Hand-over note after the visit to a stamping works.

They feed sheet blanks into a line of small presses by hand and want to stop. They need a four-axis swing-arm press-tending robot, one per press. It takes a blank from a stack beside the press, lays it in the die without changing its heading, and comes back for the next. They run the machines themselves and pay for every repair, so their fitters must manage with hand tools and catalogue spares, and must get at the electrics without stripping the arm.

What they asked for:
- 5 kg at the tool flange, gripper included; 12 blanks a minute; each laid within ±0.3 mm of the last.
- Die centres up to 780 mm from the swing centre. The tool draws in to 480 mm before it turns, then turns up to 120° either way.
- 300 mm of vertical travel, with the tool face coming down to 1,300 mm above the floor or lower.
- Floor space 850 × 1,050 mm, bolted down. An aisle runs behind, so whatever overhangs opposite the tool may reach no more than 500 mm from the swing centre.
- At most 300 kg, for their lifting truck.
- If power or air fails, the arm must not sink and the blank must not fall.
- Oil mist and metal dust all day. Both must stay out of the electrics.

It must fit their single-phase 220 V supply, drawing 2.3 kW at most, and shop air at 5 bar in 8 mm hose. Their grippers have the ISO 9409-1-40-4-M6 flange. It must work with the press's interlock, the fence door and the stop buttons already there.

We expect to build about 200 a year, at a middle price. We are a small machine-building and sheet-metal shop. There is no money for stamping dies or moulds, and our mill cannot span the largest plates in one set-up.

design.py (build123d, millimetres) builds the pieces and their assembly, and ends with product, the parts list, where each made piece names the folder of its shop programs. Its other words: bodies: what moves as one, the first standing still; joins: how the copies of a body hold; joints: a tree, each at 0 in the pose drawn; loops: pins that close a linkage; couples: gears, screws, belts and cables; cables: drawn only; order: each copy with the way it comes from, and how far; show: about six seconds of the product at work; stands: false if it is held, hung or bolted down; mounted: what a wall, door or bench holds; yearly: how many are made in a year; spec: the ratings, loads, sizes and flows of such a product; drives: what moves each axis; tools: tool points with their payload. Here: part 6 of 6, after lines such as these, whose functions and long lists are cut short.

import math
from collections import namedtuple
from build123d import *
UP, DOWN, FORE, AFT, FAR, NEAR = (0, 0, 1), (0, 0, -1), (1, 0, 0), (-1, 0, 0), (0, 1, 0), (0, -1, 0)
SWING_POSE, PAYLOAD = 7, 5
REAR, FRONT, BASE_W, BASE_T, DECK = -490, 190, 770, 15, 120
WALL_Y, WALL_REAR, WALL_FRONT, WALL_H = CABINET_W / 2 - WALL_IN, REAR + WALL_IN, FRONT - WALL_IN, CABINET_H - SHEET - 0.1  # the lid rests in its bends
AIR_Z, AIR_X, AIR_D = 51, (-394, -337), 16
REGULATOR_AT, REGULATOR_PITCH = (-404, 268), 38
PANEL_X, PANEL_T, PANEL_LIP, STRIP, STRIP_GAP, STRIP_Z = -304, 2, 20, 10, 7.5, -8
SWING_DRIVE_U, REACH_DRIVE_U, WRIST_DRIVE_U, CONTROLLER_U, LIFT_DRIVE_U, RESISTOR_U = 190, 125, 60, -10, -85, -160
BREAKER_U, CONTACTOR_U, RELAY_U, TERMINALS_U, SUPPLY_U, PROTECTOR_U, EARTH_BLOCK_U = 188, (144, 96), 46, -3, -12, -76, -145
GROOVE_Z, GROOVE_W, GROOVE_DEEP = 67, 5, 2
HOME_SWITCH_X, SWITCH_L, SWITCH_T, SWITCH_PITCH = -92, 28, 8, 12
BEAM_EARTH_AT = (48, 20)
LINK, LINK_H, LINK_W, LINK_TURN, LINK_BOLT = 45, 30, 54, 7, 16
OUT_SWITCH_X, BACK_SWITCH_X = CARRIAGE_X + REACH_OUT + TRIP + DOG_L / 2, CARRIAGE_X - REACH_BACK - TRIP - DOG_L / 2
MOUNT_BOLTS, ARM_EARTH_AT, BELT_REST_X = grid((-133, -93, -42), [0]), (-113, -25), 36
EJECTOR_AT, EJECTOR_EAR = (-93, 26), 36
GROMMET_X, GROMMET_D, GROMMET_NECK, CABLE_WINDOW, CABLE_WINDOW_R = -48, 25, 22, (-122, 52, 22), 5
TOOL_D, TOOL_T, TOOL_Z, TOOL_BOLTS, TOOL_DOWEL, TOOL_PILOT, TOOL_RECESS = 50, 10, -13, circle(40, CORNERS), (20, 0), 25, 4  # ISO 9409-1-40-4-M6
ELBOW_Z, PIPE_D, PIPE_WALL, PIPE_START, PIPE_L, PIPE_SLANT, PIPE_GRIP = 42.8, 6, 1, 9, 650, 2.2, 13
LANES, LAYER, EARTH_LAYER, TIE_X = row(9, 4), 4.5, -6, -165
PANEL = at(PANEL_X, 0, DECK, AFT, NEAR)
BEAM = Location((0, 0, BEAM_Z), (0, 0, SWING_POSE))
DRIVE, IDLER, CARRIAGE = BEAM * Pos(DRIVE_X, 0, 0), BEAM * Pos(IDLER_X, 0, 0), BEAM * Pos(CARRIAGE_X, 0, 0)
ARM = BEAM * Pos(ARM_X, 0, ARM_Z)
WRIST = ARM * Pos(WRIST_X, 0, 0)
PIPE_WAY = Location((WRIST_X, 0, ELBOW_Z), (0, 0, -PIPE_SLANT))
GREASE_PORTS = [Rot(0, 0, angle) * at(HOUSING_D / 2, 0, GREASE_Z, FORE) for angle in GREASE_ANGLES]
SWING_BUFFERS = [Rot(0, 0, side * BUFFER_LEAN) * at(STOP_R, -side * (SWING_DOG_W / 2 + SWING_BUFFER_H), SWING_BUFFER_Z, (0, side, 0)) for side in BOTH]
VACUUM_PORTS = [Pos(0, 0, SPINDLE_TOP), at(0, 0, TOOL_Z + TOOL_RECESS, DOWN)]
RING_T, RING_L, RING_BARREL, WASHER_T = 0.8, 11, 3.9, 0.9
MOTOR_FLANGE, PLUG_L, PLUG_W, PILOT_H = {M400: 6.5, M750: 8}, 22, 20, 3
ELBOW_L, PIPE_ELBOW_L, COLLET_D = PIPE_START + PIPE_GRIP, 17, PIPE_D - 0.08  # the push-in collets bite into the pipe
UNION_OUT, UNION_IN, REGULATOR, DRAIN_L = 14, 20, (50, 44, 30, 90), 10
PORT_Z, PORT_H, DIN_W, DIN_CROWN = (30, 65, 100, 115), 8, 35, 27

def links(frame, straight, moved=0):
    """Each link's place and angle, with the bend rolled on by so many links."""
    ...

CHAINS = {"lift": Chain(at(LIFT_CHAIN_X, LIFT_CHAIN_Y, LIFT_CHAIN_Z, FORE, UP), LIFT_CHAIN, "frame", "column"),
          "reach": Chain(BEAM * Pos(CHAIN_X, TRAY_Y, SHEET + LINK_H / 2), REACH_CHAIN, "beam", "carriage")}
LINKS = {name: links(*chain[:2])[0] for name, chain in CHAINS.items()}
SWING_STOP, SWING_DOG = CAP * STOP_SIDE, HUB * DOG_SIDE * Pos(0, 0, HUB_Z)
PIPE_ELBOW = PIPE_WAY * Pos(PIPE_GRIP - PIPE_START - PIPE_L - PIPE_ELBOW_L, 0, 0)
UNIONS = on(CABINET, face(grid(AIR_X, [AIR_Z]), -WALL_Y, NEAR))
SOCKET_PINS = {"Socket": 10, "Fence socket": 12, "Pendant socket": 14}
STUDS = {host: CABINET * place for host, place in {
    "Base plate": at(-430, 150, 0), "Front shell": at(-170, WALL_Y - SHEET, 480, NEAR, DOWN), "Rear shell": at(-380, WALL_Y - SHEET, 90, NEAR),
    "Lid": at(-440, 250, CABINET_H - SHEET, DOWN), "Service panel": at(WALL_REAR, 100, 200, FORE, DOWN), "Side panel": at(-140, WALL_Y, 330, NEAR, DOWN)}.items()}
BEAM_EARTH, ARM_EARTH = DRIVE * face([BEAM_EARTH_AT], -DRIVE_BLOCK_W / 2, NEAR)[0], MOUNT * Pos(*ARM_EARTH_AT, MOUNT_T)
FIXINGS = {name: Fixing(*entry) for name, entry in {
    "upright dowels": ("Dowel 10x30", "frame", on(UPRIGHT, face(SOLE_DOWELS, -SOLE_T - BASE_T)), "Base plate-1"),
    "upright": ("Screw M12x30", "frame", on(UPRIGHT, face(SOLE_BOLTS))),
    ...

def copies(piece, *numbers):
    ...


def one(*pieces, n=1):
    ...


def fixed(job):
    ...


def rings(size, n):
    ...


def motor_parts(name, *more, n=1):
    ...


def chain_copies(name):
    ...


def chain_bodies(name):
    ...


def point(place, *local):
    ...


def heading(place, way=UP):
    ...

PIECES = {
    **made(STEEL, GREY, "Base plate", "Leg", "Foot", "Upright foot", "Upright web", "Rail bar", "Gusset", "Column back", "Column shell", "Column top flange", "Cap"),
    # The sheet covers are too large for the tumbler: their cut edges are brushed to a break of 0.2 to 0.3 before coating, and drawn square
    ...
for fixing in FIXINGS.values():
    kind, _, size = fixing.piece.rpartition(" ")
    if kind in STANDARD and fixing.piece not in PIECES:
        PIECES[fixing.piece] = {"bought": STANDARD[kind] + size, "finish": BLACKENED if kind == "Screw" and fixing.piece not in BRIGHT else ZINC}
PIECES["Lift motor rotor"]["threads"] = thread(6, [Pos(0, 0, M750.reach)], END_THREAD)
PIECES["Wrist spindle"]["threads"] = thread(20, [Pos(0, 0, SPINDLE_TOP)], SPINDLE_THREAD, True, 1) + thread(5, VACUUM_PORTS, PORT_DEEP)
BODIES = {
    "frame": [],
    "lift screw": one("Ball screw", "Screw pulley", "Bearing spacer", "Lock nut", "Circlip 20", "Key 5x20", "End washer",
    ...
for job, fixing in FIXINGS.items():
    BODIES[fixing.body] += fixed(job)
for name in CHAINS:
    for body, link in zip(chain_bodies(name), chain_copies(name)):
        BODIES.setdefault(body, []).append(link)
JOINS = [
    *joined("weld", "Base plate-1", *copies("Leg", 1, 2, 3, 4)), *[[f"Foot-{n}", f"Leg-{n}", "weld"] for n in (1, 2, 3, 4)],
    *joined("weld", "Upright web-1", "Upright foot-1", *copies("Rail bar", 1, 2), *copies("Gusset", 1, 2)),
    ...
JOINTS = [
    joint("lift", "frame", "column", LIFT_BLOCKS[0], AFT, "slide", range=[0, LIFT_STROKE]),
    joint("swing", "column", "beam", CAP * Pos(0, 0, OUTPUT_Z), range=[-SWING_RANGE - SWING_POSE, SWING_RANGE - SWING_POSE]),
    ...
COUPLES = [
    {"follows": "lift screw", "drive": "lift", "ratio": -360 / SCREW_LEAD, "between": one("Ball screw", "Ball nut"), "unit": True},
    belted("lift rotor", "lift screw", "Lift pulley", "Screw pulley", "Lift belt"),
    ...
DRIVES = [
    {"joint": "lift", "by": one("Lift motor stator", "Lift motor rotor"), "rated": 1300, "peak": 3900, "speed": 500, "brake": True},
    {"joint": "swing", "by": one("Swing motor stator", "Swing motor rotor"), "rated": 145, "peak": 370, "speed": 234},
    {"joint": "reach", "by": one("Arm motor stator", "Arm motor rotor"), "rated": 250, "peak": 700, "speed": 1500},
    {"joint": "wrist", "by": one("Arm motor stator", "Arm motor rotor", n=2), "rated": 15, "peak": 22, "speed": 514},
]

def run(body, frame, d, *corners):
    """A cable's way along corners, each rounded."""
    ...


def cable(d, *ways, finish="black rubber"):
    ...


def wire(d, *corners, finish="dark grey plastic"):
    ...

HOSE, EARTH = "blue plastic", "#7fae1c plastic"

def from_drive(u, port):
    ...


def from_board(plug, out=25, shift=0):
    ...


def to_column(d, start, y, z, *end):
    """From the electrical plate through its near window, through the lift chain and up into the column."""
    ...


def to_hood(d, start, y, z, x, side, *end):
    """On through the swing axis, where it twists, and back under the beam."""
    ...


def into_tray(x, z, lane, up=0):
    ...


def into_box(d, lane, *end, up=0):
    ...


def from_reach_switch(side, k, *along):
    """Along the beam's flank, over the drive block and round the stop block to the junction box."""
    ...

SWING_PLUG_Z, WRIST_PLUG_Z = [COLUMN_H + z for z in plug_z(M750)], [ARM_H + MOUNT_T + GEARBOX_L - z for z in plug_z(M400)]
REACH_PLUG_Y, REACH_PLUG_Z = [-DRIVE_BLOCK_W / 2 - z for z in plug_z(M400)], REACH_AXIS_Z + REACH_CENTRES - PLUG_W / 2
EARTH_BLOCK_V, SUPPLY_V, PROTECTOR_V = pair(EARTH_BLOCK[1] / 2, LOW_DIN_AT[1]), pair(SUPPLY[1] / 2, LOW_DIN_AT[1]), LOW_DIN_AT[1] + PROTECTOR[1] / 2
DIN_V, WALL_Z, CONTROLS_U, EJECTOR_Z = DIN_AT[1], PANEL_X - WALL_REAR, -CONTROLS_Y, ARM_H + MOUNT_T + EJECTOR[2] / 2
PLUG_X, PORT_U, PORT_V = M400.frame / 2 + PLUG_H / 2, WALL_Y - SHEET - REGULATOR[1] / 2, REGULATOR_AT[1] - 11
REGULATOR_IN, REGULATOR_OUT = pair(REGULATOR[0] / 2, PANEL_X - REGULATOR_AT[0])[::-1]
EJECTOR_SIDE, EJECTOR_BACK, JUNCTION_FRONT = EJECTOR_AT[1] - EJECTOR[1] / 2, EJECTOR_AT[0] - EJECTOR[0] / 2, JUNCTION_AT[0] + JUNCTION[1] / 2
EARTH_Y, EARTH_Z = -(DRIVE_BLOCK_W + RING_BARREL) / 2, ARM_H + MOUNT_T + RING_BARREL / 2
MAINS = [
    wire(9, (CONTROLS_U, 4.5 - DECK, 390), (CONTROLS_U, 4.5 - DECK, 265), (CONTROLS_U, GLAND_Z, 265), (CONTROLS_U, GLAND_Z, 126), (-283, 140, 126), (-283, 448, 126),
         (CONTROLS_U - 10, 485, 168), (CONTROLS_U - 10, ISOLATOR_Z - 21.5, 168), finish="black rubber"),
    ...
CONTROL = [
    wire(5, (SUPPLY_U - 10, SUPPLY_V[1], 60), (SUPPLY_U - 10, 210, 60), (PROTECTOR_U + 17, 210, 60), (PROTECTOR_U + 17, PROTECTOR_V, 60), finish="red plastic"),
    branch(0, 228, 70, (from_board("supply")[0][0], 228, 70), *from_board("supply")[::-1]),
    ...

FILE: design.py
ON_THE_ARM = [
    cable(7, to_column(7, from_drive(SWING_DRIVE_U, 2), LANES[3], -LAYER, (16, 45, 400), (16, 45, SWING_PLUG_Z[0]), (16, PLUG_W / 2, SWING_PLUG_Z[0]))),
    cable(5, to_column(5, from_drive(SWING_DRIVE_U, 3), LANES[3], LAYER, (16, 35, 400), (16, 35, SWING_PLUG_Z[1]), (16, PLUG_W / 2, SWING_PLUG_Z[1]))),
    cable(6, to_hood(6, from_drive(REACH_DRIVE_U, 2), LANES[2], -LAYER, 4, 7, (10, 7, -7.5), (10, 68, -7.5), (10, 68, 104), (PLUG_X, REACH_PLUG_Y[0], 104),
                     (PLUG_X, REACH_PLUG_Y[0], REACH_PLUG_Z))),
    cable(5, to_hood(5, from_drive(REACH_DRIVE_U, 3), LANES[2], LAYER, -4, 7, (PLUG_X, 7, -15.5), (PLUG_X, REACH_PLUG_Y[1], -15.5),
                     (PLUG_X, REACH_PLUG_Y[1], REACH_PLUG_Z))),
    cable(6, to_hood(6, from_drive(WRIST_DRIVE_U, 2), LANES[1], -LAYER, 4, -7, (14, -7, -7.5), *into_tray(14, -7.5, LANES[1])),
          into_box(6, LANES[1], (CABLE_WINDOW[0] + LANES[1], 3.5, 104), (GROMMET_X, 3.5, 104), (GROMMET_X, 3.5, 145), (-51, 3.5, 180),
                   (-PLUG_X - 1, 3.5, WRIST_PLUG_Z[0] - PLUG_L / 2))),
    cable(5, to_hood(5, from_drive(WRIST_DRIVE_U, 3), LANES[1], LAYER, -4, 0, (22, 0, -15.5), *into_tray(22, -15.5, LANES[2])),
          into_box(5, LANES[2], (CABLE_WINDOW[0] + LANES[2], -3.5, 104), (GROMMET_X, -3.5, 104), (GROMMET_X, -3.5, 142), (-62, -3.5, 185), (-62, -3.5, 240),
                   (-PLUG_X - 6, -3.5, WRIST_PLUG_Z[1] - 3))),
    cable(6, to_hood(6, (*from_board("arm", 22), (-106, 200, 50), (-106, 200, 150), (20, 200, 150), (120, 185, PORT_Z[3])), LANES[0], LAYER, 4, 0, (10, 0, -7.5),
                     (JUNCTION_FRONT, -3, -9))),
    cable(5, run("beam", DRIVE, 5, (JUNCTION_FRONT, -28, -15.5), (5, -28, -15.5), *into_tray(5, -15.5, LANES[0])),
          into_box(5, LANES[0], (-117, -12, EJECTOR_Z + 8), (-117, EJECTOR_SIDE, EJECTOR_Z + 8))),
    from_reach_switch(-1, 0, (HOME_SWITCH_X - SWITCH_L / 2, GROOVE_Z), (-234, GROOVE_Z)),
    from_reach_switch(-1, 1, (OUT_SWITCH_X + SWITCH_L / 2, GROOVE_Z), (253, GROOVE_Z), (253, 48), (201, 48), (161, GROOVE_Z), (-50, GROOVE_Z), (-72, 75),
                      (-112, 75), (-130, GROOVE_Z + 3.2), (-231, GROOVE_Z + 3.2)),
    from_reach_switch(1, 0, (BACK_SWITCH_X - SWITCH_L / 2, GROOVE_Z), (-234, GROOVE_Z)),
    cable(3, to_hood(3, ((EARTH_BLOCK_U + 30, EARTH_BLOCK_V[1], 20), (EARTH_BLOCK_U + 30, 200, 20), (30, 200, 20), (150, 175, PORT_Z[2])), 0, 0, 0, -3.5,
                     (BEAM_EARTH_AT[0], -3.5, -11.5), (BEAM_EARTH_AT[0], EARTH_Y, -11.5), (BEAM_EARTH_AT[0], EARTH_Y, BEAM_EARTH_AT[1] - RING_L)), finish=EARTH),
    cable(3, run("beam", DRIVE, 3, (BEAM_EARTH_AT[0] - RING_L, EARTH_Y - RING_T, BEAM_EARTH_AT[1]), (25, EARTH_Y - RING_T, BEAM_EARTH_AT[1]),
                 (25, EARTH_Y - RING_T, -2), *into_tray(38, -2, 0, EARTH_LAYER)),
          into_box(3, 0, (-75, ARM_EARTH_AT[1], 100), (-75, ARM_EARTH_AT[1], EARTH_Z), (ARM_EARTH_AT[0] + RING_L, ARM_EARTH_AT[1], EARTH_Z), up=EARTH_LAYER),
          finish=EARTH),
]
AIR = [
    cable(8, run("frame", UNIONS[0], 8, (0, 0, UNION_OUT), (0, 0, 42), (-50, -4, 90), (-86, -75, 102), (-108, 4.2 - DECK - AIR_Z, 62),
                 (-108, 4.2 - DECK - AIR_Z, 0))),
    wire(8, (WALL_Y - UNION_IN, AIR_Z, PANEL_X - AIR_X[0]), (225, AIR_Z, PANEL_X - AIR_X[0]), (225, 125, 165), (PORT_U, 190, 165), (PORT_U, PORT_V, 165),
         (PORT_U, PORT_V, REGULATOR_IN), finish=HOSE),
    wire(8, *[(PORT_U, REGULATOR_AT[1] - REGULATOR[3] - down, PANEL_X - REGULATOR_AT[0]) for down in (DRAIN_L, 35)], (225, 108, PANEL_X - AIR_X[1]),
         (225, AIR_Z, PANEL_X - AIR_X[1]), (WALL_Y - UNION_IN, AIR_Z, PANEL_X - AIR_X[1]), finish="clear"),
    cable(6, to_hood(6, ((PORT_U, PORT_V, REGULATOR_OUT), (PORT_U, PORT_V, 45), (220, 205, 60)), LANES[0], -LAYER, -4, -7, (30, -7, -15.5),
                     *into_tray(30, -15.5, LANES[3])),
          into_box(6, LANES[3], (-105, -15, EJECTOR_Z), (-105, EJECTOR_SIDE, EJECTOR_Z)), finish=HOSE),
    cable(6, run("carriage", ARM, 6, (EJECTOR_BACK, EJECTOR_AT[1], ELBOW_Z + 45), point(PIPE_ELBOW, 0, 0, 45), point(PIPE_ELBOW, 0, 0, PIPE_ELBOW_L)), finish=HOSE),
]


# Order of assembly
def put(what, way=UP, travel=60, frame=Location()):
    return {"put": [what] if isinstance(what, str) else what, "from": heading(frame, way), "travel": travel}


def drive(*jobs, room=12):
    """Fasteners go in along their own axes."""
    length = lambda job: float(FIXINGS[job].piece.partition("x")[2] or 6)
    return [put(fixed(job), UP, length(job) + room, FIXINGS[job].places[0]) for job in jobs]


def aside(name, steps, way=UP, travel=100, frame=Location()):
    return [{"group": name, "steps": steps}, put(f"@{name}", way, travel, frame)]


def start(*what):
    return {"put": list(what)}


def laid(belt):
    return {"put": [f"{belt}-1"], "in_place": "threaded"}


def chain_steps(name):
    """Each link is sprung open over the pins of the one before, and each clamp round its cables."""
    clamps = copies(f"{name.title()} cable clamp", 1, 2)
    return [*[{"put": [copy], "in_place": "opened"} for copy in chain_copies(name) + clamps], *drive(f"{name} chain start", f"{name} chain end")]


def earth_screw(job, place, rings, washer):
    return [*[put(copy, UP, 20, place) for copy in (*copies("Earth ring", *rings), f"Spring washer-{washer}")], *drive(job)]


def earthed(host):
    n = list(STUDS).index(host) + 1
    return [*[put(copy, UP, 20, STUDS[host]) for copy in (f"Earth stud-{n}", f"Earth ring-{n + 2}", f"Spring washer-{n + 1}")], *drive(f"{host} earth")]


# The base's seat, the upright's foot and the column's top flange are milled as loose plates, and are bolted to the jig by these faces while they are welded.
# Upright and column are then bolted by the same faces to an angle plate, lying along the mill's table, and their seats are cut square to them.
LIFT_STEPS = [
    start(*copies("Foot", 1, 2, 3, 4)), put(copies("Leg", 1, 2, 3, 4)), put("Base plate-1"), *earthed("Base plate"), *drive("upright dowels"),
    *aside("upright", [start("Upright foot-1"), put("Upright web-1"), put(copies("Rail bar", 1, 2), FORE), put(copies("Gusset", 1, 2), AFT)]), *drive("upright"),
    put([*copies("Proximity switch", 1, 2), "Chain plate-1"], FORE), *drive("lift switches", "chain plate"),
    put(copies("Lift rail", 1, 2), FORE), *drive("lift rails"), put(copies("Lift block", 1, 2), UP, 620), put(copies("Lift block", 3, 4), UP, 470),
    *aside("screw unit", [
        start("Lower bearing block-1"), put(rings(7204, 1)), put(rings(7204, 2)), put("Bearing cap-1"), *drive("bearing cap"), put(copies("Lift buffer", 1, 2)),
        *aside("screw and nut", [start("Ball screw-1", "Ball nut-1"), put("Nut bracket-1", UP, 480), *drive("ball nut")], UP, 120),
        put("Bearing spacer-1", DOWN), put("Lock nut-1", DOWN), put("Key 5x20-1", FORE, 20), put("Screw pulley-1", DOWN), put("End washer-1", DOWN),
        *drive("Screw pulley end", "Screw pulley"),
        *aside("upper support", [start("Upper bearing block-1"), put(copies("Lift buffer", 3, 4), DOWN)], UP, 70), put(rings(6004, 1)),
        put("Circlip 20-1", UP, 20)], FORE, 150),
    *drive("bearing blocks"), put("Key 5x16-1", FORE, 20), put(one("Screw brake body", "Screw brake rotor")), *drive("brake"), put("Circlip 15-2", UP, 30),
    put(copies("Motor post", 1, 2, 3, 4)),
    *aside("lift motor", [start("Lift motor plate-1"), put(motor_parts("Lift", "rotor")), *drive("lift motor"), put("Lift pulley-1", DOWN),
                          put("End washer-2", DOWN), *drive("Lift pulley end", "Lift pulley")]),
    laid("Lift belt"), *drive("lift motor plate"), put("Lift plate-1", FORE), *drive("lift blocks", "nut bracket", "column dowels"),
    *aside("column", [start("Column shell-1"), put("Column top flange-1"), put("Column back-1", AFT)], FORE), *drive("column"),
    put("Chain angle-1", NEAR), *drive("chain angle"), *chain_steps("lift"),
]
# Motor, cap and housing are bedded on flange sealant; the gear room is greased by its nipple until grease leaves the relief
SWING_STEPS = [
    *drive("cap dowels"),
    *aside("swing unit", [
        start("Cap-1"), put("Lip seal-1"), *aside("swing motor", [start(*motor_parts("Swing", "rotor")), put("Swing pinion-1"), *drive("pinion")], DOWN),
        *drive("swing motor", "housing dowels"),
        put("Swing housing-1"), *drive("housing"), put("O-ring-1"),
        *aside("reducer", [start(*one("Reducer housing", "Reducer input", "Reducer output")), put("Swing gear-1", DOWN), *drive("gear")]), *drive("reducer"),
        *aside("cable tube", [start("Cable tube-1"), put("Tube O-ring-1", DOWN, 110)], UP, 110),
        *[put(copy, UP, 20, port) for copy, port in zip(one("Grease nipple", "Grease relief"), GREASE_PORTS)]], UP, 180),
    *drive("cap"),
]
CABINET_STEPS = [
    put(copies("Plate spacer", 1, 2, 3, 4), AFT),
    *aside("front shell", [start("Front shell-1"), put(copies("Shell cleat", 1, 2, 3), DOWN, 30), *earthed("Front shell"),
                           *drive("seam nuts", "front lid nut", "far wall nuts"), put("Hole plug-1", NEAR)], FORE, 420),
    *aside("rear shell", [
        start("Rear shell-1"), put(copies("Shell cleat", 4, 5, 6, 7), DOWN, 30), *earthed("Rear shell"), *drive("rear lid nut", "end lid nuts", "rear wall nuts"),
        put(["Filter frame-1", *copies("Air union", 1, 2)], NEAR),
        put("Filter frame-2", FAR), put(one("Fan frame", "Fan rotor"), FAR), put(["Filter regulator-1", *copies("Air union nut", 1, 2)], FAR),
        *drive("fan", "outlet", "regulator"), *drive("fan nuts", "outlet nuts", room=40),
        *[put(f"{piece}-{n}", way, 30) for n, way in ((1, NEAR), (2, FAR)) for piece in ("Filter mat", "Fan guard")],
        put(one("Stop button", "Mode switch", "Reset button", "Release button", "Isolator knob", "Cable gland"), AFT),
        {"put": one("Stop button contacts", "Mode switch contacts", "Reset button contacts", "Release button contacts", "Isolator body", "Cable gland nut",
                    *SOCKET_PINS), "path": [[60, 0, 0], [0, -60, 0], [260, 0, 0]]},
        put(copies("Socket nut", 1, 2, 3), AFT), *drive("isolator")], AFT, 320),
    *[{"put": fixed(f"{wall} lip"), "path": [[0, 0, 25], inward]}
      for wall, inward in (("near", [0, 45, 0]), ("far", [0, -45, 0]), ("front", [-30, 0, 0]), ("rear", [30, 0, 0]))],
    *drive("seam"), put("Floor seal-1", UP, 720),
    *aside("electrics", [
        start("Electrical plate-1"), put(fixed("standoffs"), FORE), *drive("plate nuts"), put("Plate seal-1", UP, 40),
        put([*one("Interface board", "Mains filter", "Motion controller", "Braking resistor"), *copies("DIN rail", 1, 2), *copies("Servo drive 750 W", 1, 2),
             *copies("Servo drive 400 W", 1, 2)], AFT),
        *earth_screw("earth", PANEL, (1, 2), 1), *drive("board", "drives", "din rails"),
        put([*one("Circuit breaker", "Safety relay", "Terminal block", "Power supply", "Circuit protector", "Earth block"), *copies("Contactor", 1, 2)], AFT)],
           UP, 720),
    *drive("electrical plate"), put(one("Column entry grommet", "Lift entry grommet"), AFT, 20), *aside("lid", [start("Lid-1"), *earthed("Lid")], UP, 320),
    *[step for host, way, grip in (("Service panel", AFT, [*drive("pull nuts"), put("Flush pull-1", AFT), *drive("pull")]),
                                   ("Side panel", FAR, [put("Handle-1", FAR), *drive("handle")]))
      for step in aside(host.lower(), [start(f"{host}-1"), *earthed(host), *grip], way, 120)],
    *drive("lid rear", "lid side", "service panel", "side panel"),
]
# The hub's dowels are pressed in while it lies flat on the anvil, before it gets its dog, so that the reducer's bearings take none of the force.
REACH_STEPS = [
    *aside("hub", [start("Swing hub-1"), *drive("hub dowels"), put("Swing dog-1", DOWN), *drive("swing dog")]), *drive("hub"),
    *aside("swing stop", [start("Swing stop-1"), *[put(f"Swing buffer-{n}", UP, 20, SWING_STOP * place) for n, place in enumerate(SWING_BUFFERS, 1)]],
           FORE, 80, SWING_STOP),
    *drive("swing stop"),
    *aside("beam", [
        start("Beam-1"), *drive("beam dowels", "rear dowels", "front dowels"), put("Saddle-1", DOWN), *drive("beam"),
        put(["Reach rail-1", *copies("Proximity switch", 3, 4)], NEAR, frame=BEAM), put(["Reach rail-2", "Proximity switch-5"], FAR, frame=BEAM),
        *drive("near rail", "far rail", "near switches", "far switch")]),
    *drive("saddle"), put(copies("Reach block", 1, 2), FORE, 380, BEAM), put(copies("Reach block", 3, 4), FORE, 300, BEAM),
    *aside("reach drive", [
        start("Drive block-1"), put("Bore circlip 32-1", FAR, 30, BEAM), put("Drive pulley-1"),
        *aside("drive shaft", [start("Drive shaft-1"), put("Key 6x20-1", AFT, 20, BEAM)], NEAR, 120, BEAM), put(rings(6002, 1), FAR, 30, BEAM),
        put("Circlip 15-1", FAR, 20, BEAM), put("Bore circlip 32-2", FAR, 20, BEAM), put(rings(6002, 2), NEAR, 60, BEAM), *drive("Drive pulley"),
        *aside("rear stop", [start("Stop block-1"), put(copies("Reach buffer", 1, 2), FORE, 20, BEAM)]), *drive("stop block"),
        *aside("reach motor", [start("Reach motor plate-1"), put(motor_parts("Arm", "rotor"), FAR, 60, BEAM), *drive("reach motor")], NEAR, 220, BEAM),
        *earth_screw("beam earth", BEAM_EARTH, (9, 10), 8), put("Key 5x20-2", AFT, 20, BEAM),
        *aside("belt stage", [start("Large pulley-1", "Small pulley-1"), laid("Motor belt")], NEAR, 40, BEAM),
        *drive("Large pulley", room=60), *drive("Small pulley", "reach motor plate"),
        *aside("cover frame", [start("Cover frame-1"), *drive("junction nuts"), put("Junction box-1"), *drive("junction"), put("Edge grommet-1", FORE, 20, BEAM)],
               FORE, 160, BEAM),
        *drive("cover frame")], AFT, 60, BEAM),
    *drive("drive block"), *aside("idler block", [start("Idler block-1"), put(copies("Reach buffer", 3, 4), AFT, 20, BEAM)], FORE, 60, BEAM), *drive("idler block"),
    put(one("Idler wheel", "Idler sleeve")), put("Idler axle-1", NEAR, 80, BEAM),
    put(copies("Belt clamp", 1, 2)), laid("Reach belt"), put("Belt bar-1"), *drive("belt clamps", "idler jacks"), put("Idler cover-1"), *drive("idler cover"),
    put("Side plate-1", NEAR, frame=BEAM), put("Far side plate-1", FAR, frame=BEAM), *drive("near side", "far side"), put("Carriage plate-1"),
    *drive("carriage plate", "belt bar", "arm dowels"),
]
# The tip slides in with the belt ahead of it, as far back as its slots allow. The gearbox gets its pulley on the bench, and lowers it through the arm's window
# into the belt's open loop; the jack screws then draw the belt tight.
WRIST_STEPS = [
    *aside("arm", [
        start("Arm-1"), put("Root block-1", AFT, 120, BEAM), put("Tension pin-1", NEAR, 100, BEAM), put("Nut plate-1", FORE, 110, BEAM),
        *aside("tip", [start("Tip block-1"), put(rings(71804, 1), DOWN), put("Wrist spindle-1", DOWN), put("Wrist spacer-1"), put(rings(71804, 2)),
                       put("Key 6x12-1", FORE, 20, BEAM), put("Spindle pulley-1"), put("Lock nut-2"), laid("Wrist belt")], FORE, 580, BEAM),
        *aside("gearbox", [start("Gearbox plate-1"), put(one("Gearbox housing", "Gearbox input", "Gearbox output")), *drive("gearbox"),
                           put("Gearbox pulley-1", DOWN), put("Gearbox washer-1", DOWN), *drive("Gearbox pulley end", "Gearbox pulley")]),
        *drive("gearbox plate", "jack nuts", "tip jacks", "tip"), put(one("Rotary elbow stud", "Rotary elbow body")),
        put("Vacuum pipe-1", AFT, PIPE_L, BEAM * PIPE_WAY), put("Pipe elbow-1", AFT, 30, BEAM * PIPE_WAY), put("Wrist cover-1"), *drive("wrist cover"),
        put("Arm plug-1", FORE, 20, BEAM)]),
    *drive("arm"), put("Vacuum ejector-1"), *drive("ejector"), *earth_screw("arm earth", ARM_EARTH, [11], 9),
    *aside("tray", [start("Tray-1"), put("Tray lid-1"), put(copies("Tray strap", 1, 2), DOWN)], NEAR, 200, BEAM), *drive("tray"),
    *aside("box", [start("Carriage box-1"), *drive("hanger nuts"), put("Grommet-1", UP, 20), put("Edge grommet-2", NEAR, 20, BEAM)], UP, 200),
    *drive("box near", "box far"), put("Chain hanger-1", NEAR, frame=BEAM), *drive("hanger"), *chain_steps("reach"),
    put(motor_parts("Arm", "rotor", n=2)), *drive("wrist motor"), put("Cable entry grommet-1", FORE, 16, BEAM), {"put": ["Cable tie-1"], "in_place": "tied"},
    *aside("hood", [start("Hood-1"), *drive("hood nuts", "hood floor nuts", room=70),
                    *aside("tab", [start("Hood tab-1"), *drive("tab nut")], DOWN, 30)], UP, 250, BEAM), *drive("hood", "hood floor"),
]


def move(lift, swing, reach):
    joints = {"lift": 2 * LINK * lift, "swing": swing, "reach": 2 * LINK * reach, "wrist": -swing}
    for name, moved in (("lift", lift), ("reach", reach)):
        drawn, now = links(*CHAINS[name][:2])[1], links(*CHAINS[name][:2], moved)[1]
        free = (CHAINS[name].straight[0] + 3, len(now) - 2)
        joints |= {body: round(now[k] - now[k - 1] - drawn[k] + drawn[k - 1], 2) for k, body in enumerate(chain_bodies(name)[1:-1], 1) if k not in free}
    return {"move": joints, "seconds": 0.45, "steady": True}


product = {
    "name": "Four-axis swing-arm press-tending robot",
    "yearly": 200,
    "pieces": PIECES,
    "bodies": BODIES,
    "joins": JOINS,
    "joints": JOINTS,
    "loops": [{"between": chain_bodies(name)[-2:], "at": point(LINKS[name][-1]), "axis": heading(LINKS[name][-1], NEAR)} for name in CHAINS],
    "couples": COUPLES,
    "drives": DRIVES,
    # Tool envelope: the flange's face lies 9.5 above the idler cover, so the whole stroke takes a flat suction bar up to 8 thick that carries
    #   its cups and the blank ahead of the idler block. For any other tool the controller's inner limit keeps the wrist 351 plus the tool's radius out;
    #   over 170 in radius, the tool must also clear the bend of the reach chain.
    "tools": [{"on": "Wrist spindle-1", "at": point(WRIST, 0, 0, TOOL_Z), "payload_kg": PAYLOAD}],

    # Rails: 220 V AC, 16 A, from the cord through isolator, breaker and filter to the 24 V supply, and on through both contactors to the four drives.
    #   24 V DC, 10 A, by 2 x 1.5 mm2 to the circuit protector; 5.1 A are drawn in all. Each of its channels has a 4 mm lead of 2 x 0.75 mm2:
    #     4 A: the four drives' control, 2.0 A, looped from drive to drive.   2 A: the safety relay and both contactor coils, 0.6 A.
    #     2 A: the controller and the pendant, 0.8 A.   3 A: the interface board, 1.7 A through its 3.15 A fuse; no pin of its small plugs passes over 0.9 A.
    #   Air at 5 bar from the union through the filter regulator to the ejector; vacuum from there to the hollow spindle. The bowl drains out by the second union.
    # Lift and swing motors: a 750 W drive each (5.5 A, 16.9 A peak), a 7 mm lead of 4 x 1 mm2 and a 5 mm encoder lead.
    # Reach and wrist motors: a 400 W drive each (2.8 A, 10.1 A peak), a 6 mm lead of 4 x 0.5 mm2 and a 5 mm encoder lead.
    # DC bus: 6 mm leads of 2 x 1.5 mm2 join the four drives, so the braking resistor on the lift drive takes what any axis gives back as it slows.
    #   Its thermal switch, closed when cool, goes by a 4 mm silicone lead of 2 x 0.25 mm2 to an input of the safety relay. If the resistor overheats, as when
    #   the drive's chopper fails shut, the relay makes a stop in either mode, and both contactors take the mains off the bus until a reset.
    # Lift brake (0.83 A): the board's brake relay in series with a contact of the safety relay, by a 5 mm lead. The controller closes it if the motor's torque
    #   stops following the load, as when the belt parts. While the release button is held, the board feeds it past both, with the drives off; the lift drive's
    #   dynamic brake then lets the column move only slowly. With no power at all, a hook spanner on the screw's lock nut winds it up against the brake, 5.7 N m.
    # Ejector: it sucks while its supply valve has no current, so a stop or a loss of power keeps the blank; if the air fails, its non-return valve keeps the
    #   vacuum while the vacuum switch stops the robot. To let go, one relay of the board shuts the supply and another opens the blow-off.
    # Proximity switches and vacuum switch: the board's optocouplers; those on the arm, and both valves, by the 6 mm lead of 9 x 0.14 mm2 to the junction box.
    # Fan (0.28 A): the board, by two 2 mm wires. No two of the board's plugs are alike. The controller reaches the drives by a looped bus.
    # Safety relay, two channels each: the stop button; the pendant's stop and enabling switch (pendant socket, whose data go to the controller); the fence's
    #   door and outside stop (fence socket); the press's stop (lowest socket); the mode key, which in teach puts the enabling switch in place of the door.
    #   It starts only on a reset, with both contactors seen open: from outside the fence in automatic, from the cabinet's button in teach.
    # A stop opens RUN at once, and the drives brake all axes under power (swing 0.1 s, 12 degrees; at full stretch 0.2 s, 23 degrees). After 0.3 s the relay opens the drives' safe torque off,
    #   both contactors and the lift brake. A 5 mm lead brings each drive those two channels; unpowered, its dynamic brake shorts the motor.
    # Press permit: the board's force-guided relay in series with two instant contacts of the safety relay, which reads that relay back and trips if it sticks.
    # Earth: from the cord to the electrical plate's own screw and the earth block, and from there to the filter, each drive, and a stud on the base and on each
    #   panel; a 1.5 mm2 wire goes on through the chains to a screw on the drive block and one on the gearbox plate. The column takes it from its motor's
    #   fourth core. Beam, arm, hood, tray and carriage box are bonded by their screws, on faces that are masked in coating.
    "cables": MAINS + CONTROL + ON_THE_ARM + AIR,
    "order": LIFT_STEPS + SWING_STEPS + CABINET_STEPS + REACH_STEPS + WRIST_STEPS,
    "show": [move(*pose) for pose in ((1, -30, -1), (2, -70, -1), (1, -90, 0), (0, -90, 1), (1, -90, 0), (2, -60, -1), (3, 0, -1), (3, 55, -1),
                                      (2, 75, 0), (2, 75, 1), (1, 75, 1), (2, 75, 1), (1, 40, 0), (0, 0, 0))],
    "stands": False,  # it is anchored to the floor, inside the press cell's fence
    "mounted": copies("Foot", 1, 2, 3, 4),
    "spec": {"grams": 240000, "volts": 220, "watts": 2300,
             "flows": [{"of": "air", "bar": 0.85, "in": point(WRIST * VACUUM_PORTS[1], 0, 0, -2), "out": point(ARM * PIPE_ELBOW, 0, 0, PIPE_ELBOW_L - 2),
                        "bore": 2}]},  # the tool's vacuum
}
